Furniture makers and serious amateurs need a bench hand plane of the smoothing size. It takes the last thin shavings off a board and leaves it flat, without tearing the grain. It is pushed with both hands, one behind and one in front, for hours at a time in a dry workshop. The user changes the depth of cut many times a day, often in mid-job, and takes the blade out to hone it several times a week. Coarse work needs a wide mouth and figured wood a narrow one.

Users already own blades and buy replacements anywhere, so the plane must take the trade's standard 2 inch iron. It must also fit existing tool chests. It should be heavy enough to carry through a knot, but not tiring.

The maker is an iron foundry with a machine shop and a small woodworking room. Its sand moulds do not reliably fill iron walls under about 3.5 mm. Labour is dear, so nothing may be filed to fit at assembly.

| Need | Target or limit |
|---|---|
| Volume | 20,000 a year |
| Works cost | 75 dollars or less |
| Standard iron (fixed) | 50.8 mm wide, 2 mm thick, 188 mm long; central slot 11.5 mm wide, ending in an 18 mm eye |
| Length, width | at most 280 mm, 70 mm |
| Mass | 1.3 to 1.9 kg |
| Rear hand | 200 N forward |
| Front hand | 150 N down, 100 N forward |
| Edge position | from 1 mm inside the sole to 0.8 mm below it |
| Depth setting | to 0.05 mm, by finger, with the plane in the hands |
| Blade honed out of square | corrected up to 0.8 mm across its width |
| Mouth opening | from 0.5 mm or less to 1.8 mm or more |
| Blade out for honing | no tools, within 15 seconds |

---

**1. What the hands put in, the edge must take out**

The hands push forward with 200 + 100 = 300 N. At worst all of it meets the edge, and must return through the blade and its seat to the body. Depth, squareness and mouth each need their own adjustment, and none may upset the others.

**2. An iron body, for weight and price**

A beech body is cheap, but a full 280 x 70 x 60 mm block weighs only 0.8 kg. With 0.3 kg of blade and fittings it still misses 1.3 kg. Bronze has the weight, but its metal costs several times as much as iron. Grey iron serves the cost aim and suits the foundry.

The sole is 62.5 mm wide and 250 mm long with its tail. The floor is 3.2 mm thick. The mouth, 54.4 mm wide, nearly cuts it in two, so tall cheeks carry the load past it. If the plane rests on toe and heel with 150 N on the front, the moment at the mouth is about 2.6 N m. Two cheeks of 3.5 x 29 mm see 3 MPa. Without them, two strips of 4 x 3.2 mm would see 190 MPa, which leaves grey iron no margin.

Left square from grinding, the outer edges of sole and sides would cut a hand that takes the plane by its sides. So they are milled to a 45 degree chamfer, 0.5 mm wide round the sole. Along the cheeks it leaves an even rim of 2.4 mm, and so widens from 0.5 mm at their peaks to 1.4 mm at toe and heel. The short upright corners there stay as they are, blunt at 125 degrees.

**3. The blade lies at 45 degrees, bevel down**

A 12 degree bed with the bevel up has fewer pieces. But a 188 mm iron would then end 184 mm behind the mouth, where the rear hand belongs. The bed would also thin to a tongue less than 2 mm thick over its last 9 mm. At 45 degrees the iron ends 133 mm back and well up, and the handle stands beneath it.

**4. The seat moves, not the sole**

A sliding toe plate could set the mouth, but it adds a second ground face that must stay level with the sole. Instead the blade lies on a separate iron seat, the frog. Its feet are parallel to the sole, so moving it leaves the depth alone. It travels 0.8 mm back and 1.2 mm forward, and opens the mouth from 0.2 to 2.2 mm.

Two 7/32-20 screws clamp it. At a friction of 0.15 each needs 300 / (2 x 0.15) = 1,000 N, or 80 MPa at the thread root. A 1/4-24 screw at the back moves the frog through a forked tab, about 1.07 mm a turn. It leans up 8 degrees, so that a driver reaches it past the handle's toe. A 6 mm rib in a 6.4 mm notch guides the frog.

**5. A stiffened blade, held by a cam**

A 2 mm blade needs backing near its edge. An arched cap iron, also 2 mm thick, is screwed to it and bears 1.6 mm behind the edge, where it also curls the shaving. Its screw has a fine 5/16-32 thread, to get 2.5 turns in the thin sheet.

The clamp must come off without tools. A thumbscrew of 1.06 mm pitch needs about two turns for 2 mm of release; a cam needs one swing. So an iron lever cap hooks under a screw head, and a cam at its upper end presses its lip down on the arch. I allow 170 N to slide the blade under clamp. With friction on both faces, that means 170 / (2 x 0.15) = 570 N in the clamp screw, an estimate to be tested. The screw's height sets it.

**6. Depth by a wheel that gears down**

Tapping a wedged blade needs a mallet and a free hand. A 1.06 mm pitch screw acting straight along the bed gives 0.75 mm of depth a turn, so 0.05 mm is only 24 degrees. I put a rocking yoke between wheel and blade. Its arms are 21.3 mm at the wheel and 11.3 mm at the cap iron, so a turn moves the blade 0.56 mm and the edge 0.40 mm in depth. Now 0.05 mm is 45 degrees.

The wheel is brass, 31.8 mm across, and sits ahead of the rear hand's fingers. Its thread is left-hand, so that clockwise, seen from the handle, cuts deeper. The stud carries a hexagon collar, tightened to 3 N m, so that the wheel's 0.5 N m does not unscrew it.

**7. Squareness by a side lever**

A lever riveted to the frog carries a 10.8 mm disc in the blade's slot, 9 mm from the rivet. The disc moves 2.8 mm each way. Less 0.35 mm of play, over the 96 mm to the lip, that skews the blade 1.5 degrees, or 1.3 mm across its width. Play at the rivet takes some of this; I count on 1 mm.

**8. Wood where the hands are, steel through it**

Knob and handle are beech, which serves the cost aim. A steel rod through each takes the tension. The handle's push acts 54 mm above its foot and tips it about its toe, 47 mm from the rod's line: 200 x 54 / 47 = 230 N. On the knob, 100 N at the very top gives 100 x 63 / 14.5 = 430 N, or 34 MPa at the rod's thread root. A spigot and a small pip stop the handle turning, so it needs no toe screw.

**How each family is made**

- Body, frog, lever cap: sand cast in grey iron, then milled and drilled; body and frog are tapped too. They need draft, fillets and stock on working faces. Chills in the body's mould cool its heavy bosses. Its sole and sides are ground, and their outer edges then chamfered.
- Yoke, cam lever: investment cast steel, because the yoke's arms are too thin for iron in sand.
- Blade: O1 tool steel, blanked, hardened to 60 HRC, then ground, with a 25 degree bevel.
- Cap iron, side lever, thumb piece, tab, leaf spring: stamped from strip.
- Screws, stud, disc, spring rivet: cold headed, with rolled threads where threaded.
- Rods: cropped wire with rolled threads.
- Wheel and barrel nuts: turned from brass bar.
- Knob turned, handle routed; both varnished.
- Bought: M6 washers, two 3 x 20 slotted spring pins, one 3 mm rivet.

**Order of assembly**

1. Screw the adjusting screw into the body. Fit the knob rod, knob and nut, then the handle, its rod and nut.
2. Screw the tab to the frog, then the stud, with a box spanner. This comes before yoke and wheel, which would block the spanner.
3. Pin the yoke. Swing its fork back, set it in the wheel's groove and run the wheel on.
4. Peen disc and thumb piece into the side lever, and rivet it to the frog.
5. Lower the frog, with the tab entering the adjusting screw's groove. Add washers, frog screws and the clamp screw.
6. Pin the cam into the lever cap and rivet on the leaf spring.
7. Screw cap iron to blade, lay them on the frog, hook on the lever cap and close the cam.

**Check against the brief**

| Target | Verdict |
|---|---|
| 20,000 a year | to be tested on a first batch; casting, stamping and cold heading suit it |
| Standard iron | met: drawn round 50.8 x 2 x 188 mm; the 10.8 mm disc enters its 11.5 mm slot, the 16.5 mm screw head its 18 mm eye |
| 280 x 70 mm | met: 250 x 62.5 mm |
| 1.3 to 1.9 kg | met: 1.62 kg; my upper estimate is 1.7 kg |
| Hand loads | to be tested; by the sums above, cheeks, frog screws and rods have room |
| Edge 1 mm in to 0.8 mm out | met: at least 1.7 mm in after play, 1.1 mm out |
| Depth to 0.05 mm | met by gearing: 45 degrees of wheel; feel to be tested |
| 0.8 mm out of square | met: about 1 mm |
| Mouth 0.5 to 1.8 mm | met: 0.2 to 2.2 mm |
| Blade out in 15 seconds | no tools: met; time to be tested |
| No filing to fit | to be tested on a first batch |
| 75 dollars | not costed; iron, beech, stampings and bought pins serve it |

**What I accept**

- Reversing the wheel takes up about 0.8 turn of play.
- The frog screws lie under the blade, so it must come off before the mouth is changed.
- The driver meets the adjusting screw up to 15 degrees askew, so that screw has a deep slot.
- Set forward, the frog leaves the ramp behind the mouth, and the blade's last 9 mm are unsupported.
- The clamp screw can be set too tight. A quarter turn past contact brings the cap iron to an estimated 160 MPa, and DC01 strip may yield from 140. This one stays open: before release the cap iron must change to a stronger strip, such as the side lever's S355.

design.py (build123d, millimetres) builds the pieces and their assembly, and ends with product, the parts list, where each made piece names the folder of its shop programs. Its other words: bodies: what moves as one, the first standing still; joins: how the copies of a body hold; joints: a tree, each at 0 in the pose drawn; after: joints that move first; holds_by: the pair that keeps a setting, or hand, or load; flexible: thin and springy; stops: copies that meet at the end of a range; followers: pushed along until they touch; order: each copy with the way it comes from, and how far; show: about six seconds of the product at work; comes_out: pulls right out; pushed: stays until it is moved on; digs: goes into the ground; limbs: a latch, tab or flap that bends as part of its piece; yearly: how many are made in a year; spec: the ratings, loads, sizes and flows of such a product; turn: leaves its place by turning. Part 1 of 2:

FILE: design.py
"""No. 4 iron smoothing plane, put together, with the edge flush with the sole.
x runs across, +y to the toe; the blade's bed meets the sole at the origin.
On the bed, u runs up the slope and w stands square to it."""
from math import asin, cos, degrees, radians, sin, tan

from build123d import *


# Threads: diameter, pitch
ROD_20, TAB_24, QUARTER_24, CAP_24 = (5.56, 1.27), (5.56, 1.058), (6.35, 1.058), (7.14, 1.058)  # 7/32-20, 7/32-24, 1/4-24, 9/32-24
STUD_24 = (7.14, 1.058)  # 9/32-24, left-hand
IRON_32 = (7.94, 0.794)

BED_ANGLE, DRAFT = 45, 2
BED = Plane((0, 0, 0), x_dir=(-1, 0, 0), z_dir=(0, sin(radians(BED_ANGLE)), cos(radians(BED_ANGLE))))


def bed(u, w=0):
    """y and z of a place on the bed."""
    return tuple(BED.from_local_coords((0, u, w)))[1:]


def both_sides(half):
    """A symmetric outline from its right half. A corner is (x, y), or (x, y, radius) where it is rounded."""
    return [*half, *[(-x, *rest) for x, *rest in reversed(half)]]


# Body
WIDTH, FLOOR, INSIDE = 62.5, 3.2, 54.6
TOE, HEEL, END_SAG, TAIL = 70, -169, 10, -179
CHEEK = [(HEEL + END_SAG + 0.5, 9, 4), (-88, 11, 110), (-26, 49, 43), (27, 14, 70), (TOE - END_SAG - 0.5, 8.5, 4)]
MOUTH_FRONT, MOUTH_BACK, MOUTH_W, THROAT = 4.2, -2.6, 54.4, 2
MOUTH_R = 1.8  # the cutter rounds the mouth's corners
SOLE_CHAMFER, CHEEK_RIM = 0.5, 2.4  # the cheeks' chamfer leaves a rim of even width
RIB_Y, RIB_T, RIB_H = 17.5, 4.5, 18
KNOB_Y, KNOB_Z, RING_D, RING_H = 46, 5.5, 37, 8.5
SPIGOT_D, KNOB_SPIGOT, HANDLE_SPIGOT = 12, 17, 16
BOSS_FRONT, BOSS_W, BOSS_Z = -108, 25, 11
PIP_Y, PIP_D, PIP_H = -122, 5, 3
PAD_Z, PAD_Y, PAD_W, PAD_H = 4, -16, 44, 1.5
SEAT_Z, SEAT_FRONT, SEAT_BACK, SEAT_W, SEAT_WALL = 19, -31.5, -54, 41, 6
GUIDE_W, GUIDE_H, GUIDE_NOSE = 6, 12, -11
FROG_SCREW_X, FROG_SCREW_Y, FROG_SCREW_L = 13, -37, 16
ADJUSTER_Z, ADJUSTER_TILT, FROG_TRAVEL = 11, 8, (-0.8, 1.2)
RAMP = FROG_TRAVEL[0]  # with the frog right back, the ramp behind the mouth carries on its bed to the heel of the bevel

# Knob and handle
KNOB_TOP, KNOB_FOOT, KNOB_PLAY = 68.5, 29, 0.8
KNOB = [(KNOB_FOOT / 2, KNOB_Z), (KNOB_FOOT / 2, 13, 7), (7.5, 26, 17), (21.5, 47, 19), (16.5, KNOB_TOP, 14)]
HANDLE_T, HANDLE_ROUND, LEAN = 24.5, 12, 27
HANDLE_NUT = (-119, 96.5)
GRIP = [(-94, 101), (-116, 68, 80), (-152, 22, 11), (-94, 20.5)]
PALM = [(TAIL, 0), (TAIL + 1, 44, 70), (-137, 85, 17), (-180, 120)]
HORN = [(-95, 76), HANDLE_NUT, (-170, 107)]
HORN_TIP, HANDLE_TOE = -160, -109.5
NUT_D, NUT_SLOT, NUT_CHAMFERS = 11, (1.2, 1.8), (0.2, 0.5)
NUT_L, NUT_THREAD, ROD_BORE = 16, 10, 6.5
WOOD_FIT = 0.3
NUT_BORE, KNOB_SOCKET = NUT_D + WOOD_FIT, (SPIGOT_D + 2.5, 12.5)
HANDLE_SOCKET, PIP_HOLE = (SPIGOT_D + WOOD_FIT, 10), (PIP_D + WOOD_FIT, PIP_H + 1)
ROD_D, ROD_GRIP, ROD_IN_NUT, ROD_THREAD, ROD_SLOT = 4.7, 8, 7, 12, (0.8, 1.6)

# Frog
FROG_W, FROG_NOSE, FROG_TOP, FROG_EAR, PLATE_T = 49, -4.8, 121, 90, 7.5
FROG_BACK, STUD_FACE, BLOCK_W, SPINE_T = -51, -62, 21, 8
BLOCK_BACK, STUD_SEAT = STUD_FACE - 1.5, 8  # the block is milled up to so far above the stud
WELL_Z, WELL_W, WELL_Y = 25, 18, -36
FROG_SLOT, FROG_SLOT_Y = (6, ROD_20[0] + FROG_TRAVEL[1] - FROG_TRAVEL[0]), FROG_SCREW_Y - sum(FROG_TRAVEL) / 2
NOTCH_W, NOTCH_Z = 6.4, 13.5
FROG_FACE = both_sides([(FROG_W / 2, -10), (FROG_W / 2, FROG_EAR), (18.8, FROG_EAR + 4, 9), (17.5, 113, 14), (8, FROG_TOP, 8)])
RECESS, FROG_PARTING, BASE_FRONT = 1.5, -1.6, -28
FACE_RECESSES = [
    both_sides([(10, 37, 2), (10, 75, 2)]),
    both_sides([(7, 23, 2), (7, 13, 1.5), (21, 13, 1.5), (21, 31, 1.5)]),
    *[[(side * x, u, 3) for x, u in ((14.5, 67), (21, 67), (21, 87), (14.5, 87))] for side in (1, -1)],
]
HEAD_BAY_W, HEAD_BAY_U, HEAD_BAY_R, HEAD_BAY_FLOOR = 21, (68.2, 90), 6, -4.2
HEAD_BOSS = both_sides([(HEAD_BAY_W / 2 + 4, 60), (HEAD_BAY_W / 2 + 4, HEAD_BAY_U[1] + 3.5, 10)])
BAY_W, BAY_U, BAY_R, LEVER_SEAT, STUB_RELIEF, RELIEF_U = 16.4, 98, 3.5, -3, -4.2, (102, 111)
YOKE_SLOT, YOKE_SLOT_U = 7, (81, 105.5)
PIVOT_U, PIVOT_W, PIN_D, PIN_RUN, PIN_L, LUG_D = 98, -8.5, 3, 3.1, 20, 9
LUG = both_sides([(LUG_D / 2 + 0.4, 2), (LUG_D / 2, -LUG_D / 2, 4.5)])
CAP_SCREW_U, CAP_SCREW_L = 59.5, 25
TAB_AT, TAB_DROP, TAB_SCREW_L, TAB_T, TAB_W, TAB_HOLE = 8, 13.5, 10, 3, 15, 6

# Depth wheel and yoke
STUD_Z, STUD_OUT = 42, 24
STUD_IN, STUD_HEX, STUD_COLLAR, STUD_RELIEF, STUD_NECKS = 7, 10, 2, 1.2, (5.1, 5.9)
WHEEL_D, WHEEL_BACK, RIM_L, HOLLOW_D, HOLLOW_L = 31.8, -86, 8.5, 28, 6
BAND, SCORE_W, SCORE_DEPTH = 2.9, 0.9, 0.6
KNURL_DEPTH, WHEEL_KNURL, SCREW_KNURL = 0.2, 120, 60
HUB_D, GROOVE_D, GROOVE_AT, GROOVE_W, WHEEL_L = 14, 10, 9, 6, 17
FORK_Y = WHEEL_BACK + GROOVE_AT + GROOVE_W / 2
FEED_PLAY = 0.2  # of the fork in its groove, and of the tooth in its window
YOKE_T, YOKE_HUB, FORK_GAP, FORK_W, FORK_BALL = 6.4, 8, GROOVE_D + 0.6, 19.6, GROOVE_W - FEED_PLAY
TOOTH_W, TOOTH_TOP = 2.8, 3.7
YOKE_FRONT = [(10.6, 3.5), (6.5, 1, 3), (6.3, -6.5, 6), (4.5, -11), (2.4, -15.5, 8), (2.4, -21)]  # from the pin, tooth first; swung back, the arms pass the wheel's flange
YOKE_BACK = [(-0.8, -21), (-0.2, -16), (0.6, -11), (2.1, -4.6, 1), (0, -4), (0, 4), (4.5, 4, 3), (9, 7)]

# Lateral lever
LEVER_T, RIVET_U, RIVET_D, RIVET_PLAY = 2, 115, 3, 0.2
RIVET_GRIP = LEVER_T + LEVER_SEAT + SPINE_T
DISC_ARM, DISC_D, DISC_T, STUB_D = 9, 10.8, 2.6, 3
LEVER_L, LEVER_ROOT, LEVER_END = 77, 9.6, 6.4
LEVER = both_sides([(LEVER_ROOT / 2, -DISC_ARM - LEVER_ROOT / 2, 4.5), (LEVER_END / 2, LEVER_L, 3)])
THUMB_AT, THUMB_L, THUMB_H, TANG_L = 66, 20, 10, 9

# Blade and cap iron; along them, sizes run from the cutting edge
BLADE_W, BLADE_T, BLADE_L, BEVEL = 50.8, 2, 188, 25  # standard 2 inch bench plane iron
SLOT_W, SLOT_END, EYE_D, EYE_AT = 11.5, 167, 18, 56.5
BLADE = [(BLADE_W / 2, 0), (BLADE_W / 2, 160, 20), (16, BLADE_L, 7)]
EDGE_U = -BLADE_T / tan(radians(BED_ANGLE))
IRON_T, IRON_L, SET_BACK = 2, 125, 1.6
IRON_TOP = [(BLADE_W / 2, 106, 20), (17, IRON_L, 5)]
IRON_HOLE_AT, IRON_HOLE, IRON_SCREW_AT, WINDOW_AT, WINDOW = 60.5, (14, 19.5, 6), 80, 96.7, (13, 4.8, 0.8)
ARCH_UP, ARCH_ROOT, ARCH_FLAT, ARCH_DOWN, ARCH_R = 22, 4, 2.5, 38, 12
IRON_SPRING, UNDERCUT = 2, 3  # degrees: off the blade the arch dips at its root, and its lip stands 0.7 proud; the lip bears on its front edge
LIP = Plane(Pos(0, SET_BACK, BLADE_T) * Rot(UNDERCUT, 0, 0))
IRON_FACE = BLADE_T + IRON_T
ARCH_TOP = IRON_FACE + (ARCH_ROOT + ARCH_R + IRON_T) * (1 - cos(radians(ARCH_UP))) + ARCH_FLAT * sin(radians(ARCH_UP))
NOSE = (ARCH_TOP - BLADE_T - (ARCH_R + IRON_T) * (1 - cos(radians(ARCH_DOWN)))) / sin(radians(ARCH_DOWN))

# Lever cap; its sizes run from the lip and the underside
CAP_W, CAP_NECK, CAP_L, CAP_SHOULDER, CAP_SEAT, CAP_LIP = 50, 21, 107, 45, 52.5, 6.5
CAP_LIP_T, CAP_T, CAP_HIGH, CAP_DRAFT, CAP_PARTING = 2.6, 8, 11.5, 3, Plane(Pos(0, 0, 1.4) * Rot(3.5, 0, 0))
CAP_U = CAP_SCREW_U - CAP_SEAT
CAP_SIDE = [(12, 5.8, 40), (36, CAP_T, 100), (62, CAP_T, 100), (CAP_L + 1, CAP_HIGH)]
CAP_PLAN = both_sides([(CAP_W / 2, -4), (CAP_W / 2, CAP_SHOULDER), (CAP_NECK / 2 + 0.5, 69, 60), (CAP_NECK / 2 + 0.3, CAP_L + 4)])
CAP_HOLLOW, HOLLOW_DEPTH = both_sides([(22, CAP_LIP, 3), (22, 46, 4.5), (13.5, 46, 3.5), (10, 27.5, 8)]), 3.6
CAP_RIB_X, CAP_RIB_ANGLE, CAP_RIB_L = 14.5, 18, 27
KIDNEY_AT, KIDNEY_D, KIDNEY_W, KIDNEY_R, KIDNEY_BEND = 39.5, 15.5, 7.8, 12, 40

# Cam lever, about its pin, and leaf spring
CAM_AT, CAM_H, CAM_T, CAM_SLOT, CAM_SLOT_AT = 100, 5.5, 5.6, 6, 90
SPOON_R, SPOON_AT, SPOON = 19, (24.5, -12), both_sides([(6, 8, 3), (8.8, 22, 40), (6.2, 40, 6)])
SPOON_SECTION = both_sides([(0.6, -4.8), (2.2, -2.4, 1.5), (9, -1.8), (9, -0.2), (0.6, 0.3)])
SPRING_T, SPRING_W, SPRING_FROM, SPRING_TO, SPRING_SEAT = 0.6, 19, 57.5, 109.5, 0.8
# The spring's seat keeps the cutter's radius, and runs out at the neck, where its rims would be too thin
SPRING_POCKET = both_sides([(SPRING_W / 2 + 0.5, SPRING_FROM - 0.5, 1.5), (SPRING_W / 2 + 0.5, 74), (12.2, 80, 3), (12.2, CAP_L + 4)])
SPRING, SPRING_BENDS, SPRING_R = [(SPRING_W / 2, SPRING_FROM, 0.5), (SPRING_W / 2, SPRING_TO, 7.5)], (72, 96), 6
SPRING_RIVET_AT, SPRING_RIVET_D, SPRING_RIVET_HEAD, SPRING_RIVET_SINK = 63, 4, (8, 1.2), 6.5
SPRING_DROP = ARCH_TOP + SPRING_SEAT - SPRING_T - IRON_FACE
SQUEEZE = 0.2  # the lever cap bends so far when the cam is shut; it is drawn straight, with the cam in the leaf
CAM_FLAT = ARCH_TOP + CAM_H - IRON_FACE - SPRING_T + SQUEEZE
CAM = [(-5, CAM_H, 4.5), (-5, -3, 6), (-1.9, -CAM_FLAT, 1.5), (8.5, -CAM_FLAT, 1), (10, -2.5), (16, 3)]
CAM_WEB = (SPOON_AT[0] - 1, SPOON_AT[1] + SPOON_R + 0.2)

# Screws: thread, length, head diameter, head height, crown, slot width, slot depth
FROG_SCREW = (ROD_20, FROG_SCREW_L, 10, 3.5, 0.4, 1.2, 1.6)
TAB_SCREW = (TAB_24, TAB_SCREW_L, 9.5, 3.5, 1.2, 1.2, 1.6)
CAP_SCREW = (CAP_24, CAP_SCREW_L, 11, 3.5, 1.8, 1.2, 1.8)
IRON_SCREW = (IRON_32, IRON_FACE + 0.6, 16.5, 3.8, 0.3, 2, 1.8)
IRON_SCREW_CHAMFER = 0.6
ADJUSTER = (QUARTER_24, 15, 11.5, 10, 0.4, 1.6, 2.6)  # its deep slot keeps a driver that is 15 degrees askew
COLLAR, NECK_W, NECK_D, TAB_FORK, TAB_END = 2.2, 3.5, 6.5, 7.2, -TAB_DROP - 4.5
FORK_TAB = both_sides([(TAB_FORK / 2, 4 - TAB_DROP, 3), (TAB_FORK / 2, TAB_END, 1.5), (TAB_W / 2, TAB_END, 1.5), (TAB_W / 2, TAB_W / 2 - 0.5, 6)])

# Axes of rods, screws and pins
LEANING = Plane((0, *HANDLE_NUT), x_dir=(1, 0, 0), z_dir=(0, sin(radians(LEAN)), cos(radians(LEAN))))
ADJUSTING = Plane((0, SEAT_BACK, ADJUSTER_Z), x_dir=(1, 0, 0), z_dir=(0, -cos(radians(ADJUSTER_TILT)), sin(radians(ADJUSTER_TILT))))
TAB_SEAT = Plane(ADJUSTING.location * Pos(0, TAB_DROP, TAB_AT))
YOKE_PIN = Plane((BLOCK_W / 2 + 0.5, *bed(PIVOT_U, PIVOT_W)), z_dir=(1, 0, 0))
CAM_PIN = Plane((CAP_NECK / 2 + 1, CAM_AT, CAM_H), z_dir=(1, 0, 0))
HANDLE_ROD_RUN = (HANDLE_NUT[1] - HANDLE_SPIGOT) / cos(radians(LEAN))
SOCKET_Y = round(LEANING.offset(-HANDLE_ROD_RUN).origin.Y) - 1
KNOB_ROD_L = KNOB_TOP - NUT_L + ROD_IN_NUT - KNOB_SPIGOT + ROD_GRIP
HANDLE_ROD_L = HANDLE_ROD_RUN - NUT_L + ROD_IN_NUT + ROD_GRIP

# Tapped holes: thread, the plane at the mouth, depth. The rods are driven by their slots until they jam on the thread's end
BODY_TAPS = [
    (ROD_20, Plane((0, KNOB_Y, KNOB_SPIGOT)), ROD_GRIP),
    (ROD_20, LEANING.offset(-HANDLE_ROD_RUN), ROD_GRIP),
    *[(ROD_20, Plane((side * FROG_SCREW_X, FROG_SCREW_Y, SEAT_Z)), 10.5) for side in (1, -1)],
    (QUARTER_24, ADJUSTING.offset(1), 14),
]
FROG_TAPS = [
    (QUARTER_24, Plane((0, STUD_FACE, STUD_Z), z_dir=(0, -1, 0)), STUD_IN + 1),
    (CAP_24, Plane((0, *bed(CAP_SCREW_U)), z_dir=BED.z_dir), 12.5),
    (TAB_24, TAB_SEAT, 9),
]
UP, DOWN = (Align.CENTER, Align.CENTER, Align.MIN), (Align.CENTER, Align.CENTER, Align.MAX)


def rounded(corners):
    """A face through corners, rounded where they have a radius."""
    with BuildSketch() as sketch:
        Polygon(*[c[:2] for c in corners], align=None)
        for x, y, radius in (c for c in corners if len(c) == 3):
            fillet(sketch.vertices().sort_by_distance((x, y, 0))[0], radius)
    return sketch.sketch


def across(corners, width):
    """A side view (y, z), extruded evenly to both sides."""
    return extrude(Plane.YZ * rounded(corners), width / 2, both=True, mode=Mode.PRIVATE)


def turned(corners):
    """A half section (r, z), revolved."""
    return revolve(Plane.XZ * rounded(corners), Axis.Z, mode=Mode.PRIVATE)


def drilled(d, depth):
    """A blind hole that rises from z = 0, with the drill's point."""
    return turned([(0, 0), (d / 2, 0), (d / 2, depth), (0, depth + 0.3 * d)])


def knurl(d, teeth, length):
    """The grooves of a straight knurl, from z = 0."""
    with BuildSketch() as grooves:
        with PolarLocations(d / 2, teeth):
            RegularPolygon(KNURL_DEPTH, 4)
    return extrude(grooves.sketch, length, mode=Mode.PRIVATE)


def wall(y, thick, high):
    """A drafted wall from cheek to cheek, rounded on top and filleted to the floor."""
    half = [(thick / 2 + 3, 1), (thick / 2 + 3, FLOOR), (thick / 2, FLOOR, 2.5), (thick / 2 - 0.5, high, 1.6)]
    return Pos(0, y) * across(both_sides(half), INSIDE + 4)


def boss(width, back, front, corner, high):
    """A drafted boss, filleted to the floor."""
    with BuildPart() as part:
        with BuildSketch(Plane((0, (back + front) / 2, FLOOR))):
            RectangleRounded(width, front - back, corner)
        extrude(amount=high - FLOOR, taper=DRAFT)
        Box(width + 6, 400, FLOOR, align=UP)
        fillet([e for e in part.edges().group_by(Axis.Z)[2] if abs(e.center().X) < width / 2 + 1 and back - 1 < e.center().Y < front + 1], 2)
    return part.part


def body_plan(stock):
    half = WIDTH / 2 + stock
    toe, heel = TOE - END_SAG * (2 * half / WIDTH) ** 2, HEEL + END_SAG * (2 * half / WIDTH) ** 2
    with BuildSketch() as plan:
        with BuildLine():
            ThreePointArc((-half, toe), (0, TOE), (half, toe))
            Line((half, toe), (half, heel))
            ThreePointArc((half, heel), (0, HEEL), (-half, heel))
            Line((-half, heel), (-half, toe))
        make_face()
        with Locations((0, TAIL + BOSS_W / 2)):
            Circle(BOSS_W / 2 + 0.8)
        fillet([v for v in plan.vertices() if v.Y < heel - 1], 5)
    return plan.sketch

def body_casting(stock=0, boss_stock=0):
    """The body before mouth and holes are cut; stock lies on sole, sides and frog seat, and less on the handle boss."""
    side_view = [(HEEL + END_SAG, 0), *CHEEK, (TOE - END_SAG, 0)]
    with BuildPart() as cheek:
        inner_face = Plane((INSIDE / 2, 0, 0), x_dir=(0, 1, 0), z_dir=(1, 0, -tan(radians(1.5))))
        thick = 8 if stock else (WIDTH - INSIDE) / 2 + 0.25  # the plan, below, trims it to the body's width
        extrude(inner_face * rounded(side_view), thick)
        fillet([e for e in cheek.faces().sort_by(Axis.X)[0].edges() if e.center().Z > 1], 2)
        if not stock:  # edges are chamfered after grinding
            chamfer([e for e in cheek.faces().sort_by(Axis.X)[-1].edges() if e.center().Z > 1], thick - CHEEK_RIM)
        with BuildSketch(Plane.XZ.offset(END_SAG + 5 - TOE)):
            add(rounded([(INSIDE / 2 - 2.5, FLOOR), (INSIDE / 2, FLOOR, 2), (INSIDE / 2 + 0.4, FLOOR + 2.5), (INSIDE / 2 + 0.4, 1)]))
        extrude(amount=TOE - HEEL - 2 * END_SAG - 10)
    with BuildPart() as body:
        # Floor, cheeks and cross rib
        with Locations((0, 0, -stock)):
            Box(WIDTH + 16, 400, FLOOR + stock, align=UP)
        add(cheek.part)
        mirror(cheek.part, Plane.YZ)
        add(wall(RIB_Y, RIB_T, RIB_H) & across(side_view, WIDTH))
        # Knob ring and spigot
        with Locations((0, KNOB_Y)):
            add(turned([(0, 0), (RING_D / 2 + 3, 0), (RING_D / 2 + 3, FLOOR), (RING_D / 2, FLOOR, 2.5), (RING_D / 2 - 0.4, RING_H, 1.6), (KNOB_FOOT / 2 + KNOB_PLAY + 0.2, RING_H, 0.8),
                        (KNOB_FOOT / 2 + KNOB_PLAY, KNOB_Z), (SPIGOT_D / 2 + 0.4, KNOB_Z, 0.6), (SPIGOT_D / 2, KNOB_SPIGOT), (0, KNOB_SPIGOT)]))
        # Handle boss, with its hollow, and the milled pip and spigot that locate the handle
        add(boss(BOSS_W + 0.6, TAIL - 0.3, BOSS_FRONT + 0.3, BOSS_W / 2, BOSS_Z + boss_stock))
        with BuildPart(mode=Mode.SUBTRACT) as hollow:
            with BuildSketch(Plane.XY.offset(FLOOR)):
                with Locations((0, (PIP_Y + SOCKET_Y) / 2 + 2)):
                    SlotOverall(25, 15, rotation=90)
            extrude(amount=BOSS_Z, taper=-4)
            fillet(hollow.faces().sort_by(Axis.Z)[0].edges(), 2.5)
        with Locations((0, PIP_Y, BOSS_Z)):
            Cylinder(PIP_D / 2 + boss_stock, PIP_H, align=UP)
        with BuildPart():
            with BuildSketch(Plane((0, SOCKET_Y, BOSS_Z))):
                Circle(SPIGOT_D / 2 + boss_stock)
            extrude(amount=12, taper=DRAFT if boss_stock else 0)
            split(bisect_by=LEANING.offset(-HANDLE_ROD_RUN), keep=Keep.BOTTOM)
        # Frog seat: cross wall, and block with two pads
        add(wall(SEAT_BACK + SEAT_WALL / 2 - 0.5, SEAT_WALL, SEAT_Z - PAD_H - 0.5))
        add(boss(SEAT_W, SEAT_BACK, SEAT_FRONT, 6, SEAT_Z - PAD_H))
        with BuildSketch(Plane.XY.offset(SEAT_Z - PAD_H)):
            with Locations([(side * FROG_SCREW_X, (SEAT_FRONT + SEAT_BACK) / 2) for side in (1, -1)]):
                RectangleRounded(13, SEAT_FRONT - SEAT_BACK - 2, 5)
        extrude(amount=PAD_H + stock, taper=DRAFT)
        # The throat that slopes down to the mouth, the front pad and the guide rib
        lip = -THROAT - MOUTH_BACK
        add(across([(-THROAT - 10, 10), (MOUTH_BACK, lip), (MOUTH_FRONT, lip), (MOUTH_FRONT + 2, 10)], MOUTH_W), mode=Mode.SUBTRACT)
        with BuildSketch():
            with Locations((0, PAD_Y)):
                Rectangle(PAD_W, MOUTH_BACK + 1 - PAD_Y, align=(Align.CENTER, Align.MIN))
        extrude(amount=PAD_Z + stock, taper=DRAFT)
        add(across([(GUIDE_NOSE, FLOOR), (GUIDE_NOSE, GUIDE_H - 4), (GUIDE_NOSE - 4, GUIDE_H), (SEAT_FRONT - 2, GUIDE_H), (SEAT_FRONT - 2, FLOOR)], GUIDE_W))
        # The plan
        with BuildPart(mode=Mode.INTERSECT) as plan:
            extrude(Plane.XY.offset(-stock) * body_plan(stock), 60)
            draft(plan.faces().filter_by(lambda f: f.geom_type != GeomType.PLANE or stock and abs(f.normal_at().X) > 0.9), Plane.XY.offset(-stock), 1.5)
            if not stock:
                chamfer(plan.faces().sort_by(Axis.Z)[0].edges(), SOLE_CHAMFER)
    return body.part

def make_body():
    with BuildPart() as body:
        add(body_casting())
        with BuildSketch():
            with Locations((0, MOUTH_BACK)):
                RectangleRounded(MOUTH_W, MOUTH_FRONT - MOUTH_BACK, MOUTH_R, align=(Align.CENTER, Align.MIN))
        extrude(amount=FLOOR, mode=Mode.SUBTRACT)
        add(across([(RAMP - PAD_Z, PAD_Z), (RAMP - 1, 1), (0, PAD_Z)], PAD_W), mode=Mode.SUBTRACT)  # the ramp
        for (d, _), mouth, depth in BODY_TAPS:
            with Locations(mouth):
                Hole(d / 2, depth)
    return body.part


def make_knob():
    with BuildPart() as knob:
        add(turned([(0, KNOB_Z), *KNOB, (0, KNOB_TOP)]))
        with Locations((0, 0, KNOB_TOP)):
            CounterBoreHole(ROD_BORE / 2, NUT_BORE / 2, NUT_L)
        with Locations((0, 0, KNOB_Z)):
            add(drilled(*KNOB_SOCKET), mode=Mode.SUBTRACT)
    return knob.part


def make_handle():
    with BuildPart() as handle:
        add(across([*GRIP, (GRIP[-1][0], 0), *PALM, (GRIP[0][0], PALM[-1][1])], HANDLE_T))
        sides = [e for f in handle.faces().filter_by(Axis.X) for e in f.edges()]
        fillet([e for e in sides if 1 < e.center().Z < PALM[-1][1] - 1 and e.center().Y < GRIP[0][0] - 1], HANDLE_ROUND)
        # Foot and top
        with BuildSketch(Plane.YZ):
            with BuildLine():
                ThreePointArc(HORN)
                Polyline(HORN[2], (TAIL - 5, 80), (TAIL - 5, BOSS_Z), (HORN[0][0], BOSS_Z), HORN[0])
            make_face()
        extrude(amount=HANDLE_T, both=True, mode=Mode.INTERSECT)
        # Toe and horn are round in plan
        for y, z, way in ((HANDLE_TOE, 0, 1), (HORN_TIP, 90, -1)):
            with BuildSketch(Plane.XY.offset(z)):
                with Locations((0, y)):
                    Rectangle(HANDLE_T + 2, 2 * HANDLE_ROUND + 20, align=(Align.CENTER, Align.CENTER))
                with Locations((0, y - way * 25)):
                    RectangleRounded(HANDLE_T, 50, HANDLE_ROUND, mode=Mode.SUBTRACT)
            extrude(amount=35, mode=Mode.SUBTRACT)
        with Locations(LEANING.offset(5)):
            CounterBoreHole(ROD_BORE / 2, NUT_BORE / 2, NUT_L + 5)
        with Locations((0, SOCKET_Y, BOSS_Z)):
            add(drilled(*HANDLE_SOCKET), mode=Mode.SUBTRACT)
        with Locations((0, PIP_Y, BOSS_Z)):
            add(drilled(*PIP_HOLE), mode=Mode.SUBTRACT)
    return handle.part


def make_rod(length):
    """Wire with a thread rolled on each end, and a driver's slot in the top."""
    r = ROD_20[0] / 2
    end = [(0, 0), (r - 0.5, 0), (r, 0.5), (r, ROD_THREAD), (ROD_D / 2, ROD_THREAD)]
    with BuildPart() as rod:
        add(turned([*end, *[(x, length - z) for x, z in reversed(end)]]))
        with Locations((0, 0, length)):
            Box(2 * r, *ROD_SLOT, align=DOWN, mode=Mode.SUBTRACT)
    return rod.part


def make_knob_rod():
    return make_rod(KNOB_ROD_L)


def make_handle_rod():
    return make_rod(HANDLE_ROD_L)


def make_depth_stud():
    """Its hexagon is tightened against the frog, at z = 0; the wheel runs on the long end."""
    (short, long), (inner, outer), thread = (QUARTER_24[0] / 2, STUD_24[0] / 2), (d / 2 for d in STUD_NECKS), STUD_COLLAR + STUD_RELIEF
    with BuildPart() as stud:
        add(turned([(0, -STUD_IN), (short - 0.5, -STUD_IN), (short, 0.5 - STUD_IN), (short, -STUD_RELIEF), (inner, -STUD_RELIEF), (inner, 0), (outer, 0),
                    (outer, thread), (long, thread), (long, STUD_OUT - 0.5), (long - 0.5, STUD_OUT), (0, STUD_OUT)]))
        with BuildSketch():
            RegularPolygon(STUD_HEX / 2, 6, major_radius=False)
        extrude(amount=STUD_COLLAR)
    return stud.part


def make_barrel_nut():
    with BuildPart() as nut:
        Cylinder(NUT_D / 2, NUT_L, align=DOWN)
        for end, size in zip((0, -1), NUT_CHAMFERS):
            chamfer(nut.edges().sort_by(Axis.Z)[end], size)
        Box(NUT_D, *NUT_SLOT, align=DOWN, mode=Mode.SUBTRACT)
        with Locations((0, 0, -NUT_L)):
            Cylinder(ROD_20[0] / 2, NUT_THREAD, align=UP, mode=Mode.SUBTRACT)
    return nut.part


def frog_casting(stock=0):
    """The frog before it is machined; stock lies on its face and under its feet."""
    rise = 1 / sin(radians(BED_ANGLE))
    nose, foot, base, under = FROG_NOSE, PAD_Z - stock, SEAT_Z - stock, PLATE_T * rise
    with BuildPart() as frog:
        # The sloping plate on its base
        add(across([(nose, foot), (nose, stock * rise - nose), bed(FROG_TOP + 2, stock), bed(FROG_TOP + 2, -4), bed(FROG_EAR, -5),
                    (FROG_BACK, -FROG_BACK - under, 3), (FROG_BACK, base), (-base - under, base), (-foot - under, foot)], FROG_W + 4))
        with BuildPart(mode=Mode.INTERSECT):
            for amount in (5, -40):
                with BuildSketch(BED.offset(FROG_PARTING)):
                    add(rounded(FROG_FACE))
                extrude(amount=amount, taper=1.5)
        # The spine, with the stud's block and the lugs for the yoke pin
        with BuildPart():
            add(across([(FROG_BACK + 5, base), (BLOCK_BACK, base), (BLOCK_BACK, -BLOCK_BACK - SPINE_T * rise, 2), bed(FROG_TOP, -SPINE_T), bed(FROG_TOP, -3), bed(60, -3)], FROG_W))
            add(across([(*bed(PIVOT_U + u, PIVOT_W + w), *radius) for u, w, *radius in LUG], FROG_W))
            with BuildSketch(BED.offset(-3)):
                add(rounded(both_sides([(BLOCK_W / 2, 40), (BLOCK_W / 2, FROG_TOP - 1, 7)])))
            extrude(amount=-30, taper=DRAFT, mode=Mode.INTERSECT)
        # The boss that walls the bay for the cap iron screw's head
        extrude(BED.offset(-3) * rounded(HEAD_BOSS), 3 - SPINE_T, taper=DRAFT)
        # Recesses in the face, between the lands
        for corners in FACE_RECESSES:
            extrude(BED.offset(-RECESS) * rounded(corners), RECESS + stock, taper=-8, mode=Mode.SUBTRACT)
    return frog.part


def make_frog():
    with BuildPart() as frog:
        add(frog_casting())
        # Wells and slots for the frog screws, notch for the guide rib, seats for the stud and the tab
        with BuildSketch(Plane.XY.offset(WELL_Z)):
            with Locations([(side * FROG_SCREW_X, WELL_Y + 10) for side in (1, -1)]):
                SlotCenterToCenter(20, WELL_W, rotation=90)
        extrude(amount=25, mode=Mode.SUBTRACT)
        with BuildSketch(Plane.XY.offset(WELL_Z)):
            with Locations([(side * FROG_SCREW_X, FROG_SLOT_Y) for side in (1, -1)]):
                SlotOverall(FROG_SLOT[1], FROG_SLOT[0], rotation=90)
        extrude(amount=SEAT_Z - WELL_Z, mode=Mode.SUBTRACT)
        with Locations((0, BASE_FRONT)):
            Box(FROG_W, 40, SEAT_Z, align=(Align.CENTER, Align.MAX, Align.MIN), mode=Mode.SUBTRACT)
        Box(NOTCH_W, 60, NOTCH_Z, align=(Align.CENTER, Align.MAX, Align.MIN), mode=Mode.SUBTRACT)
        with Locations((0, STUD_FACE)):
            Box(FROG_W, 10, STUD_Z + STUD_SEAT, align=(Align.CENTER, Align.MAX, Align.MIN), mode=Mode.SUBTRACT)
        with Locations(TAB_SEAT * Pos(0, TAB_W / 2)):
            Box(FROG_W, 30, 10, align=(Align.CENTER, Align.MAX, Align.MIN), mode=Mode.SUBTRACT)
        # Bays for the cap iron screw's head and the lateral lever, slot for the yoke
        extrude(BED * rounded(both_sides([(HEAD_BAY_W / 2, u, HEAD_BAY_R) for u in HEAD_BAY_U])), HEAD_BAY_FLOOR, mode=Mode.SUBTRACT)
        for ends, floor in (((BAY_U, FROG_TOP + 10), LEVER_SEAT), (RELIEF_U, STUB_RELIEF)):
            extrude(BED * rounded(both_sides([(BAY_W / 2, u, BAY_R) for u in ends])), floor, mode=Mode.SUBTRACT)
        with BuildSketch(BED):
            with Locations((0, sum(YOKE_SLOT_U) / 2)):
                SlotOverall(YOKE_SLOT_U[1] - YOKE_SLOT_U[0], YOKE_SLOT, rotation=90)
        extrude(amount=PIVOT_W - LUG_D / 2 - 0.5, mode=Mode.SUBTRACT)
        with Locations(BED * Pos(0, RIVET_U)):
            Hole((RIVET_D + RIVET_PLAY) / 2, 10)
        with Locations(YOKE_PIN):
            Hole(PIN_D / 2, FROG_W)
        for (d, _), mouth, depth in FROG_TAPS:
            with Locations(mouth):
                Hole(d / 2, depth)
    return frog.part


def make_screw(screw):
    """A slotted screw, head up, with its bearing face at z = 0."""
    (d, _), length, head, height, crown, slot, depth = screw
    with BuildPart() as part:
        with BuildSketch(Plane.XZ):
            with BuildLine():
                Polyline((0, height), (0, -length), (d / 2 - 0.5, -length), (d / 2, 0.5 - length), (d / 2, 0), (head / 2, 0), (head / 2, height - crown))
                TangentArc((0, height), (head / 2, height - crown), tangent=(1, 0))
            make_face()
        revolve(axis=Axis.Z)
        with Locations((0, 0, height)):
            Box(head, slot, depth, align=DOWN, mode=Mode.SUBTRACT)
    return part.part


def make_frog_screw():
    return make_screw(FROG_SCREW)


def make_tab_screw():
    return make_screw(TAB_SCREW)


def make_lever_cap_screw():
    return make_screw(CAP_SCREW)


def make_cap_iron_screw():
    _, _, head, height, crown, *_ = IRON_SCREW
    rim = height - crown - IRON_SCREW_CHAMFER
    with BuildPart() as screw:
        add(make_screw(IRON_SCREW))
        add(turned([(head / 2 + 1, rim - 1), (head / 2 + 1, rim + 2), (head / 2 - 2, rim + 2)]), mode=Mode.SUBTRACT)
        add(knurl(head, SCREW_KNURL, height), mode=Mode.SUBTRACT)
    return screw.part


def make_adjusting_screw():
    with BuildPart() as screw:
        add(make_screw(ADJUSTER))
        add(turned([(NECK_D / 2, COLLAR), (10, COLLAR), (10, COLLAR + NECK_W), (NECK_D / 2, COLLAR + NECK_W)]), mode=Mode.SUBTRACT)
    return screw.part


def make_washer():
    with BuildPart() as washer:  # ISO 7089 M6
        Cylinder(6, 1.6, align=UP)
        Hole(3.2)
    return washer.part


def make_spring_pin():
    with BuildPart() as pin:  # ISO 8752 3 x 20, as fitted
        Cylinder(PIN_D / 2, PIN_L, align=UP)
        chamfer(pin.edges().filter_by(GeomType.CIRCLE), 0.3)
        Hole(PIN_D / 2 - 0.6)
        Box(PIN_D, 0.36, PIN_L, align=(Align.MIN, Align.CENTER, Align.MIN), mode=Mode.SUBTRACT)
    return pin.part


def make_lever_rivet():
    with BuildPart() as rivet:  # as set, and named by its grip; before setting it is a DIN 660 3 x 12, whose last 5 mm make the second head
        with BuildSketch(Plane.XZ):
            with BuildLine():
                TangentArc((0, 1.8), (2.65, 0), tangent=(1, 0))
                Polyline((2.65, 0), (RIVET_D / 2, 0), (RIVET_D / 2, -RIVET_GRIP), (2.65, -RIVET_GRIP))
                TangentArc((0, -RIVET_GRIP - 1.8), (2.65, -RIVET_GRIP), tangent=(1, 0))
                Line((0, -RIVET_GRIP - 1.8), (0, 1.8))
            make_face()
        revolve(axis=Axis.Z)
    return rivet.part


def make_forked_tab():
    with BuildPart() as tab:
        extrude(rounded(FORK_TAB), TAB_T)
        Hole(TAB_HOLE / 2)
    return tab.part


def make_depth_wheel():
    r = WHEEL_D / 2
    with BuildPart() as wheel:
        add(turned([(STUD_24[0] / 2, HOLLOW_L), (HOLLOW_D / 2, HOLLOW_L, 0.4), (HOLLOW_D / 2, 0), (r - 0.5, 0), (r, 0.5), (r, RIM_L - 0.5), (r - 0.5, RIM_L), (HUB_D / 2, RIM_L), (HUB_D / 2, GROOVE_AT),
                    (GROOVE_D / 2, GROOVE_AT), (GROOVE_D / 2, GROOVE_AT + GROOVE_W), (HUB_D / 2, GROOVE_AT + GROOVE_W), (HUB_D / 2, WHEEL_L), (STUD_24[0] / 2, WHEEL_L)]))
        # Two grooves part the rim into three knurled bands
        with BuildSketch(Plane.XZ):
            with Locations([(r, RIM_L / 2 + side * BAND / 2) for side in (1, -1)]):
                Rectangle(2 * SCORE_DEPTH, SCORE_W)
        revolve(axis=Axis.Z, mode=Mode.SUBTRACT)
        add(knurl(WHEEL_D, WHEEL_KNURL, RIM_L), mode=Mode.SUBTRACT)
    return wheel.part

def yoke_casting():
    with BuildPart() as yoke:
        with BuildSketch(Plane.YZ):
            with Locations(bed(PIVOT_U, PIVOT_W)):
                add(rounded([*YOKE_FRONT, *YOKE_BACK]))
                Circle(YOKE_HUB / 2)
            with Locations((FORK_Y, STUD_Z)):
                Circle(FORK_BALL / 2)
            # The tooth is round, so that it fills its window at every angle
            with Locations(bed(EDGE_U + WINDOW_AT, TOOTH_W)):
                Circle((WINDOW[1] - FEED_PLAY) / 2)
        extrude(amount=FORK_W / 2, both=True)
        split(bisect_by=BED.offset(TOOTH_TOP), keep=Keep.BOTTOM)
        fillet(yoke.faces().sort_by(BED.location.z_axis)[-1].edges().filter_by(Axis.X), 0.6)
        # Seen from behind: a stem on a horseshoe
        with BuildSketch(Plane.XZ):
            with Locations((0, STUD_Z - 2)):
                SlotCenterToCenter(10, FORK_W - 0.02, rotation=90)
                with Locations((0, 10)):
                    Rectangle(YOKE_T, 40, align=(Align.CENTER, Align.MIN))
                SlotCenterToCenter(10, FORK_GAP, rotation=90, mode=Mode.SUBTRACT)
        extrude(amount=100, mode=Mode.INTERSECT)
    return yoke.part


def make_yoke():
    with BuildPart() as yoke:
        add(yoke_casting())
        with Locations(YOKE_PIN):
            Hole(PIN_RUN / 2, BLOCK_W)
    return yoke.part


def make_lateral_lever():
    with BuildPart() as lever:
        with BuildSketch():
            add(rounded(LEVER))
            Circle(RIVET_D / 2 + RIVET_PLAY / 2, mode=Mode.SUBTRACT)
            with Locations((0, -DISC_ARM)):
                Circle(STUB_D / 2 + RIVET_PLAY / 2, mode=Mode.SUBTRACT)
            with Locations((0, THUMB_AT)):
                Rectangle(LEVER_T + RIVET_PLAY, TANG_L + RIVET_PLAY, mode=Mode.SUBTRACT)
        extrude(amount=LEVER_T)
    return lever.part


def make_lateral_disc():
    with BuildPart() as disc:
        add(turned([(0, DISC_T), (DISC_D / 2, DISC_T, 0.4), (DISC_D / 2, 0), (STUB_D / 2, 0), (STUB_D / 2, -LEVER_T), (2.3, -LEVER_T), (2.3, -LEVER_T - 0.8, 0.5), (0, -LEVER_T - 0.8)]))
    return disc.part


def thumb_outline(tang):
    return both_sides([(THUMB_L / 2 - 1, -THUMB_H, 8), (THUMB_L / 2, 0), (TANG_L / 2, 0), (TANG_L / 2, tang)])


def make_thumb_piece():
    with BuildPart() as thumb:
        extrude(rounded(thumb_outline(LEVER_T)), LEVER_T)
        with Locations((0, LEVER_T + 0.25, LEVER_T / 2)):
            Box(TANG_L + 0.6, 0.5, LEVER_T + 1)  # the tang's peened end
    return thumb.part


def make_blade():
    with BuildPart() as blade:
        with BuildSketch():
            add(rounded(both_sides(BLADE)))
            with Locations((0, (EYE_AT + SLOT_END) / 2)):
                SlotOverall(SLOT_END - EYE_AT, SLOT_W, rotation=90, mode=Mode.SUBTRACT)
            with Locations((0, EYE_AT)):
                Circle(EYE_D / 2, mode=Mode.SUBTRACT)
        extrude(amount=BLADE_T)
        split(bisect_by=Plane((0, 0, BLADE_T), z_dir=(0, sin(radians(BEVEL)), cos(radians(BEVEL)))))
    return blade.part


def arch():
    """The cap iron's top face, from the lip to where its flat begins."""
    with BuildLine() as line:
        nose = PolarLine((SET_BACK, BLADE_T), NOSE, ARCH_DOWN)
        crest = JernArc(nose @ 1, nose % 1, ARCH_R + IRON_T, -ARCH_DOWN - ARCH_UP)
        flank = PolarLine(crest @ 1, ARCH_FLAT, -ARCH_UP)
        root = JernArc(flank @ 1, flank % 1, ARCH_ROOT, ARCH_UP)
    return Wire(line.edges()), (root @ 1).X


def make_cap_iron():
    top, flat_from = arch()
    with BuildPart() as iron:
        with BuildSketch(Plane.YZ):
            with BuildLine():
                add(top)
                Line((flat_from, IRON_FACE), (IRON_L, IRON_FACE))
                offset(amount=IRON_T, side=Side.RIGHT)
            make_face()
        extrude(amount=BLADE_W / 2, both=True)
        extrude(rounded(both_sides([(BLADE_W / 2, 0), *IRON_TOP])), 10, mode=Mode.INTERSECT)
        # The lip is undercut, so that its front edge closes on the blade
        with Locations(LIP):
            Box(BLADE_W, ARCH_R, IRON_FACE, align=DOWN, mode=Mode.SUBTRACT)
        with BuildSketch():
            with Locations((0, IRON_HOLE_AT)):
                RectangleRounded(*IRON_HOLE)
            with Locations((0, IRON_SCREW_AT)):
                Circle(IRON_32[0] / 2)
            with Locations((0, WINDOW_AT)):
                RectangleRounded(*WINDOW)
        extrude(amount=10, mode=Mode.SUBTRACT)
    return iron.part

def parted(face, taper):
    """A plan of the lever cap, drafted both ways from the mould's parting."""
    return [extrude(CAP_PARTING * face, amount, taper=taper, mode=Mode.PRIVATE) for amount in (8, -8)]


def kidney():
    """The hole that passes the screw's head and bends round to its seat."""
    centre = Vector(0, CAP_SEAT) - Vector(KIDNEY_R, 0).rotate(Axis.Z, KIDNEY_BEND)
    with BuildSketch() as hole:
        with Locations((0, KIDNEY_AT)):
            Circle(KIDNEY_D / 2)
        SlotArc(Edge.make_circle(KIDNEY_R, Plane(centre), -KIDNEY_BEND / 2, KIDNEY_BEND), KIDNEY_W)
        fillet(hole.vertices().sort_by_distance((-1, KIDNEY_AT + KIDNEY_D / 2, 0))[0], 1)
    return hole.sketch


def lever_cap_casting(stock=0):
    """The lever cap before it is machined; stock lies on its lip and the spring's seat."""
    with BuildPart() as cap:
        add(across([(-stock, 0), (-stock, CAP_LIP_T - stock / 4), *CAP_SIDE, (CAP_L + 1, 0)], CAP_W + 2))
        if stock:
            add(across([(-stock, 0), (-stock, -stock), (CAP_LIP - 1, -stock), (CAP_LIP, 0)], CAP_W + 2))
            extrude(rounded(SPRING_POCKET), stock - SPRING_SEAT, dir=(0, 0, -1), taper=10)
        with BuildPart(mode=Mode.INTERSECT):
            add(parted(rounded(CAP_PLAN), CAP_DRAFT))
        fillet([e for e in cap.edges() if abs(e.center().X) > CAM_SLOT and abs((e % 0.5).Z) < 0.9 and CAP_PARTING.to_local_coords(e @ 0.5).Z > 0.5], 1.5)
        # The end is rounded, from the side and from above
        add(across([(-5, -5), (CAP_L - 0.3, -5), (CAP_L, CAP_HIGH, 4), (-5, CAP_HIGH)], CAP_W + 2), mode=Mode.INTERSECT)
        with BuildPart(mode=Mode.INTERSECT):
            add(parted(rounded(both_sides([(CAP_W, -5), (CAP_W, CAP_SHOULDER), (CAP_NECK / 2 - 1, CAP_L + 0.5, 5)])), CAP_DRAFT))
        # The hollow under the nose, and its two ribs
        with BuildPart(mode=Mode.SUBTRACT):
            extrude(rounded(CAP_HOLLOW), HOLLOW_DEPTH, taper=28)
            split(bisect_by=Plane(Pos(0, CAP_LIP, 0.5) * Rot(5.5, 0, 0)), keep=Keep.BOTTOM)
            for side in (1, -1):
                with BuildSketch(Plane(Pos(side * CAP_RIB_X, CAP_LIP + 0.5) * Rot(0, 0, side * CAP_RIB_ANGLE) * Rot(-90, 0, 0))):
                    Polygon(*both_sides([(0.5, -0.7), (4, -5)]), align=None)
                extrude(amount=CAP_RIB_L, mode=Mode.SUBTRACT)
        # The kidney hole is cast small and round
        add(parted(Pos(0, KIDNEY_AT) * Face(Wire.make_circle(KIDNEY_D / 2 - 2)), -CAP_DRAFT), mode=Mode.SUBTRACT)
    return cap.part


def make_lever_cap():
    with BuildPart() as cap:
        add(lever_cap_casting())
        extrude(kidney(), CAP_HIGH, mode=Mode.SUBTRACT)
        # Seat for the spring, slot for the cam
        extrude(rounded(SPRING_POCKET), SPRING_SEAT, mode=Mode.SUBTRACT)
        with BuildSketch():
            with Locations((0, CAM_SLOT_AT + 15)):
                SlotOverall(30, CAM_SLOT, rotation=90)
        extrude(amount=15, mode=Mode.SUBTRACT)
        with Locations(CAM_PIN):
            Hole(PIN_D / 2)
        with Locations((0, SPRING_RIVET_AT, CAP_T)):
            CounterSinkHole((SPRING_RIVET_D + RIVET_PLAY) / 2, SPRING_RIVET_SINK / 2, counter_sink_angle=90)
    return cap.part


def cam_lever_casting():
    """About its pin: y runs along the lever, and the flat lies CAM_FLAT below."""
    with BuildPart() as cam:
        # The spoon, ribbed along its middle
        with BuildSketch(Plane((0, SPOON_AT[0] + SPOON_R, SPOON_AT[1]))):
            add(rounded(SPOON_SECTION))
        revolve(axis=Axis((0, *SPOON_AT), (1, 0, 0)), revolution_arc=180)
        extrude(Plane.XY.offset(1.5 - CAM_FLAT) * rounded(SPOON), 20, mode=Mode.INTERSECT)
        # The cam, with its high point just before the flat, and its web
        add(across([*CAM, CAM_WEB], CAM_T))
    return cam.part


def make_cam_lever():
    with BuildPart() as cam:
        add(cam_lever_casting())
        with Locations(Plane.YZ):
            Hole(PIN_RUN / 2)
    return cam.part


def make_leaf_spring():
    with BuildPart() as spring:
        with BuildSketch(Plane.YZ):
            with BuildLine():
                FilletPolyline((SPRING_FROM, 0), (SPRING_BENDS[0], 0), (SPRING_BENDS[1], -SPRING_DROP), (SPRING_TO, -SPRING_DROP), radius=SPRING_R)
                offset(amount=SPRING_T, side=Side.LEFT)
            make_face()
        extrude(amount=SPRING_W / 2, both=True)
        extrude(rounded(both_sides(SPRING)), 5, both=True, mode=Mode.INTERSECT)
        with Locations((0, SPRING_RIVET_AT)):
            Hole(SPRING_RIVET_D / 2 + RIVET_PLAY / 2)
    return spring.part


def make_spring_rivet():
    r, grip, (d, high) = SPRING_RIVET_D / 2, CAP_T - SPRING_SEAT + SPRING_T, SPRING_RIVET_HEAD
    with BuildPart() as rivet:
        add(turned([(0, -high), (d / 2, -high, 0.4), (d / 2, 0), (r, 0), (r, grip - 1.2), (r + 1.2, grip), (0, grip)]))
    return rivet.part


if __name__ == "__main__":
    on_bed = BED.location
    blade_at = on_bed * Pos(0, EDGE_U)
    cap_at = on_bed * Pos(0, CAP_U, ARCH_TOP)
    lever_at = on_bed * Pos(0, RIVET_U, LEVER_SEAT)
    backward, forward = Rot(90, 0, 0), Rot(-90, 0, 0)
    nut, washer, frog_screw, pin = make_barrel_nut(), make_washer(), make_frog_screw(), make_spring_pin()
    seats = [Pos(side * FROG_SCREW_X, FROG_SCREW_Y, WELL_Z) for side in (1, -1)]
    assembly = Compound(children=[
        make_body(),  # Body-1
        Pos(0, KNOB_Y) * make_knob(),  # Knob-1
        Pos(0, KNOB_Y, KNOB_SPIGOT - ROD_GRIP) * make_knob_rod(),  # Knob rod-1
        Pos(0, KNOB_Y, KNOB_TOP) * Rot(0, 0, 120) * nut,  # Barrel nut-1
        make_handle(),  # Handle-1
        LEANING.offset(-HANDLE_ROD_RUN - ROD_GRIP).location * make_handle_rod(),  # Handle rod-1
        LEANING.location * Rot(0, 0, 135) * nut,  # Barrel nut-2
        make_frog(),  # Frog-1
        *[seat * washer for seat in seats],  # Washer
        *[seat * Pos(0, 0, 1.6) * Rot(0, 0, 145) * frog_screw for seat in seats],  # Frog screw
        TAB_SEAT.location * make_forked_tab(),  # Forked tab-1
        TAB_SEAT.offset(TAB_T).location * make_tab_screw(),  # Tab screw-1
        ADJUSTING.offset(TAB_AT + TAB_T / 2 - NECK_W / 2 - COLLAR).location * make_adjusting_screw(),  # Adjusting screw-1
        Pos(0, STUD_FACE, STUD_Z) * backward * make_depth_stud(),  # Depth stud-1
        Pos(0, WHEEL_BACK, STUD_Z) * forward * make_depth_wheel(),  # Depth wheel-1
        make_yoke(),  # Yoke-1
        on_bed * Pos(-PIN_L / 2, PIVOT_U, PIVOT_W) * Rot(0, 90, 90) * pin,  # Spring pin-1
        lever_at * make_lateral_lever(),  # Lateral lever-1
        lever_at * Pos(0, 0, LEVER_T) * make_lever_rivet(),  # Lever rivet-1
        lever_at * Pos(0, -DISC_ARM, LEVER_T) * make_lateral_disc(),  # Lateral disc-1
        lever_at * Pos(-LEVER_T / 2, THUMB_AT) * Plane.YZ.location * make_thumb_piece(),  # Thumb piece-1
        on_bed * Pos(0, CAP_SCREW_U, ARCH_TOP + CAP_T) * Rot(0, 0, 150) * make_lever_cap_screw(),  # Lever cap screw-1
        blade_at * make_blade(),  # Blade-1
        blade_at * make_cap_iron(),  # Cap iron-1
        blade_at * Pos(0, IRON_SCREW_AT) * Rot(180, 0, 70) * make_cap_iron_screw(),  # Cap iron screw-1
        cap_at * make_lever_cap(),  # Lever cap-1
        cap_at * Pos(0, CAM_AT, CAM_H) * make_cam_lever(),  # Cam lever-1
        cap_at * Pos(-PIN_L / 2, CAM_AT, CAM_H) * Rot(0, 90, 0) * pin,  # Spring pin-2
        cap_at * Pos(0, 0, SPRING_SEAT - SPRING_T) * make_leaf_spring(),  # Leaf spring-1
        cap_at * Pos(0, SPRING_RIVET_AT, SPRING_SEAT - SPRING_T) * make_spring_rivet(),  # Spring rivet-1
    ])

IRON, WIRE, STRIP, STRONG_STRIP = "cast iron", "cold-heading steel C10C", "steel DC01", "structural steel S355"
SLOPE, NORMAL, UNDER, ABOVE, BACK = BED.y_dir, BED.z_dir, -BED.z_dir, [0, 0, 1], [0, -1, 0]
SLACK = {"right screw": 90, "left screw": 90}
ADJUSTER_TURNS = [(end + side * (NECK_W - TAB_T) / 2) / QUARTER_24[1] * 360 for end, side in zip(FROG_TRAVEL, (-1, 1))]
CAM_OPEN = 106
WHEEL_TURN = (STUD_FACE - STUD_COLLAR - WHEEL_BACK - WHEEL_L) / STUD_24[1] * 360
FULL_FEED = HEAD_BAY_U[0] - (EDGE_U + IRON_SCREW_AT - IRON_SCREW[2] / 2)
LEVER_SWING = degrees(asin((BAY_W - DISC_D) / 2 / DISC_ARM))


def made(name, material, finish, *threads, **more):
    return {name: {"folder": name.lower().replace(" ", "_"), "material": material, "finish": finish, "threads": threads, **more}}


def tapped(size, mouth, depth):
    return {"male": False, "d": size[0], "pitch": size[1], "from": mouth.origin, "to": mouth.offset(-depth).origin}


def threaded(size, tip, end):
    return {"male": True, "d": size[0], "pitch": size[1], "from": [0, 0, tip], "to": [0, 0, end]}


def shank(screw):
    return threaded(screw[0], -screw[1], 0)


def rod_ends(length):
    return threaded(ROD_20, 0, ROD_THREAD), threaded(ROD_20, length, length - ROD_THREAD)


product = {
    "name": "No. 4 smoothing plane",
    "yearly": 20000,

    "pieces": {
        **made("Body", IRON, "#1b1e22 paint", *[tapped(*hole) for hole in BODY_TAPS]),  # sole, sides and frog seat are bare
        **made("Knob", "beech", "#3a2214 varnish"),
        **made("Handle", "beech", "#3a2214 varnish"),
        **made("Knob rod", WIRE, "zinc steel", *rod_ends(KNOB_ROD_L)),
        **made("Handle rod", WIRE, "zinc steel", *rod_ends(HANDLE_ROD_L)),
        **made("Barrel nut", "brass C360", "brass", tapped(ROD_20, Plane((0, 0, -NUT_L), z_dir=(0, 0, -1)), NUT_THREAD)),
        **made("Frog", IRON, "#2a2c30 paint", *[tapped(*hole) for hole in FROG_TAPS]),  # face and feet are bare
        **made("Frog screw", WIRE, "zinc steel", shank(FROG_SCREW)),
        **made("Forked tab", STRONG_STRIP, "nickel"),
        **made("Tab screw", WIRE, "zinc steel", shank(TAB_SCREW)),
        **made("Adjusting screw", WIRE, "zinc steel", shank(ADJUSTER)),
        **made("Depth stud", WIRE, "blackened steel", threaded(QUARTER_24, -STUD_IN, 0), threaded(STUD_24, STUD_OUT, STUD_COLLAR)),  # the long thread is left-hand, like the wheel's
        **made("Depth wheel", "brass C360", "brass", tapped(STUD_24, Plane.XY.offset(WHEEL_L), WHEEL_L - HOLLOW_L)),
        **made("Yoke", "cast steel", "zinc steel"),  # too thin for iron in sand
        **made("Lateral lever", STRONG_STRIP, "nickel"),
        **made("Lateral disc", WIRE, "nickel", set=True),
        **made("Thumb piece", STRIP, "nickel", set=True),
        **made("Lever cap screw", WIRE, "nickel", shank(CAP_SCREW)),
        **made("Blade", "tool steel O1", "steel"),
        **made("Cap iron", STRIP, "steel", tapped(IRON_32, Plane((0, IRON_SCREW_AT, IRON_FACE)), IRON_T)),
        **made("Cap iron screw", WIRE, "nickel", shank(IRON_SCREW)),
        **made("Lever cap", IRON, "nickel"),
        **made("Cam lever", "cast steel", "nickel"),
        **made("Leaf spring", "spring steel", "steel", flexible=True),
        **made("Spring rivet", WIRE, "nickel", set=True),
        "Washer": {"bought": "ISO7089 M6"},
        "Spring pin": {"bought": "slotted spring pin ISO 8752 3 x 20, heavy duty, 6.32 kN", "material": "spring steel", "finish": "oiled spring steel", "grams": 0.66, "flexible": True},
        "Lever rivet": {"bought": "RIVET 3x7"},
    },
    "bodies": {
        "body": ["Body-1"],
        "right screw": ["Frog screw-1"],
        "left screw": ["Frog screw-2"],
        "adjuster": ["Adjusting screw-1"],
        # The lever cap is only clamped; with the cam open it is loose and slides off its screw
        "frog": ["Frog-1", "Forked tab-1", "Tab screw-1", "Depth stud-1", "Spring pin-1", "Lever rivet-1", "Lever cap-1", "Spring pin-2", "Leaf spring-1", "Spring rivet-1"],
        "cap screw": ["Lever cap screw-1"],
        "wheel": ["Depth wheel-1"],
        "yoke": ["Yoke-1"],
        "lever": ["Lateral lever-1", "Lateral disc-1", "Thumb piece-1"],
        # Off the plane, with its screw slack, the cap iron slides along the blade's slot
        "cutter": ["Blade-1", "Cap iron-1", "Cap iron screw-1"],
        "cam": ["Cam lever-1"],
    },
    "joins": [
        ["Spring pin-1", "Frog-1", "press"],
        ["Spring pin-2", "Lever cap-1", "press"],
        ["Lateral disc-1", "Lateral lever-1", "stake"],
        ["Thumb piece-1", "Lateral lever-1", "stake"],
        ["Spring rivet-1", "Lever cap-1", "stake"],
    ],
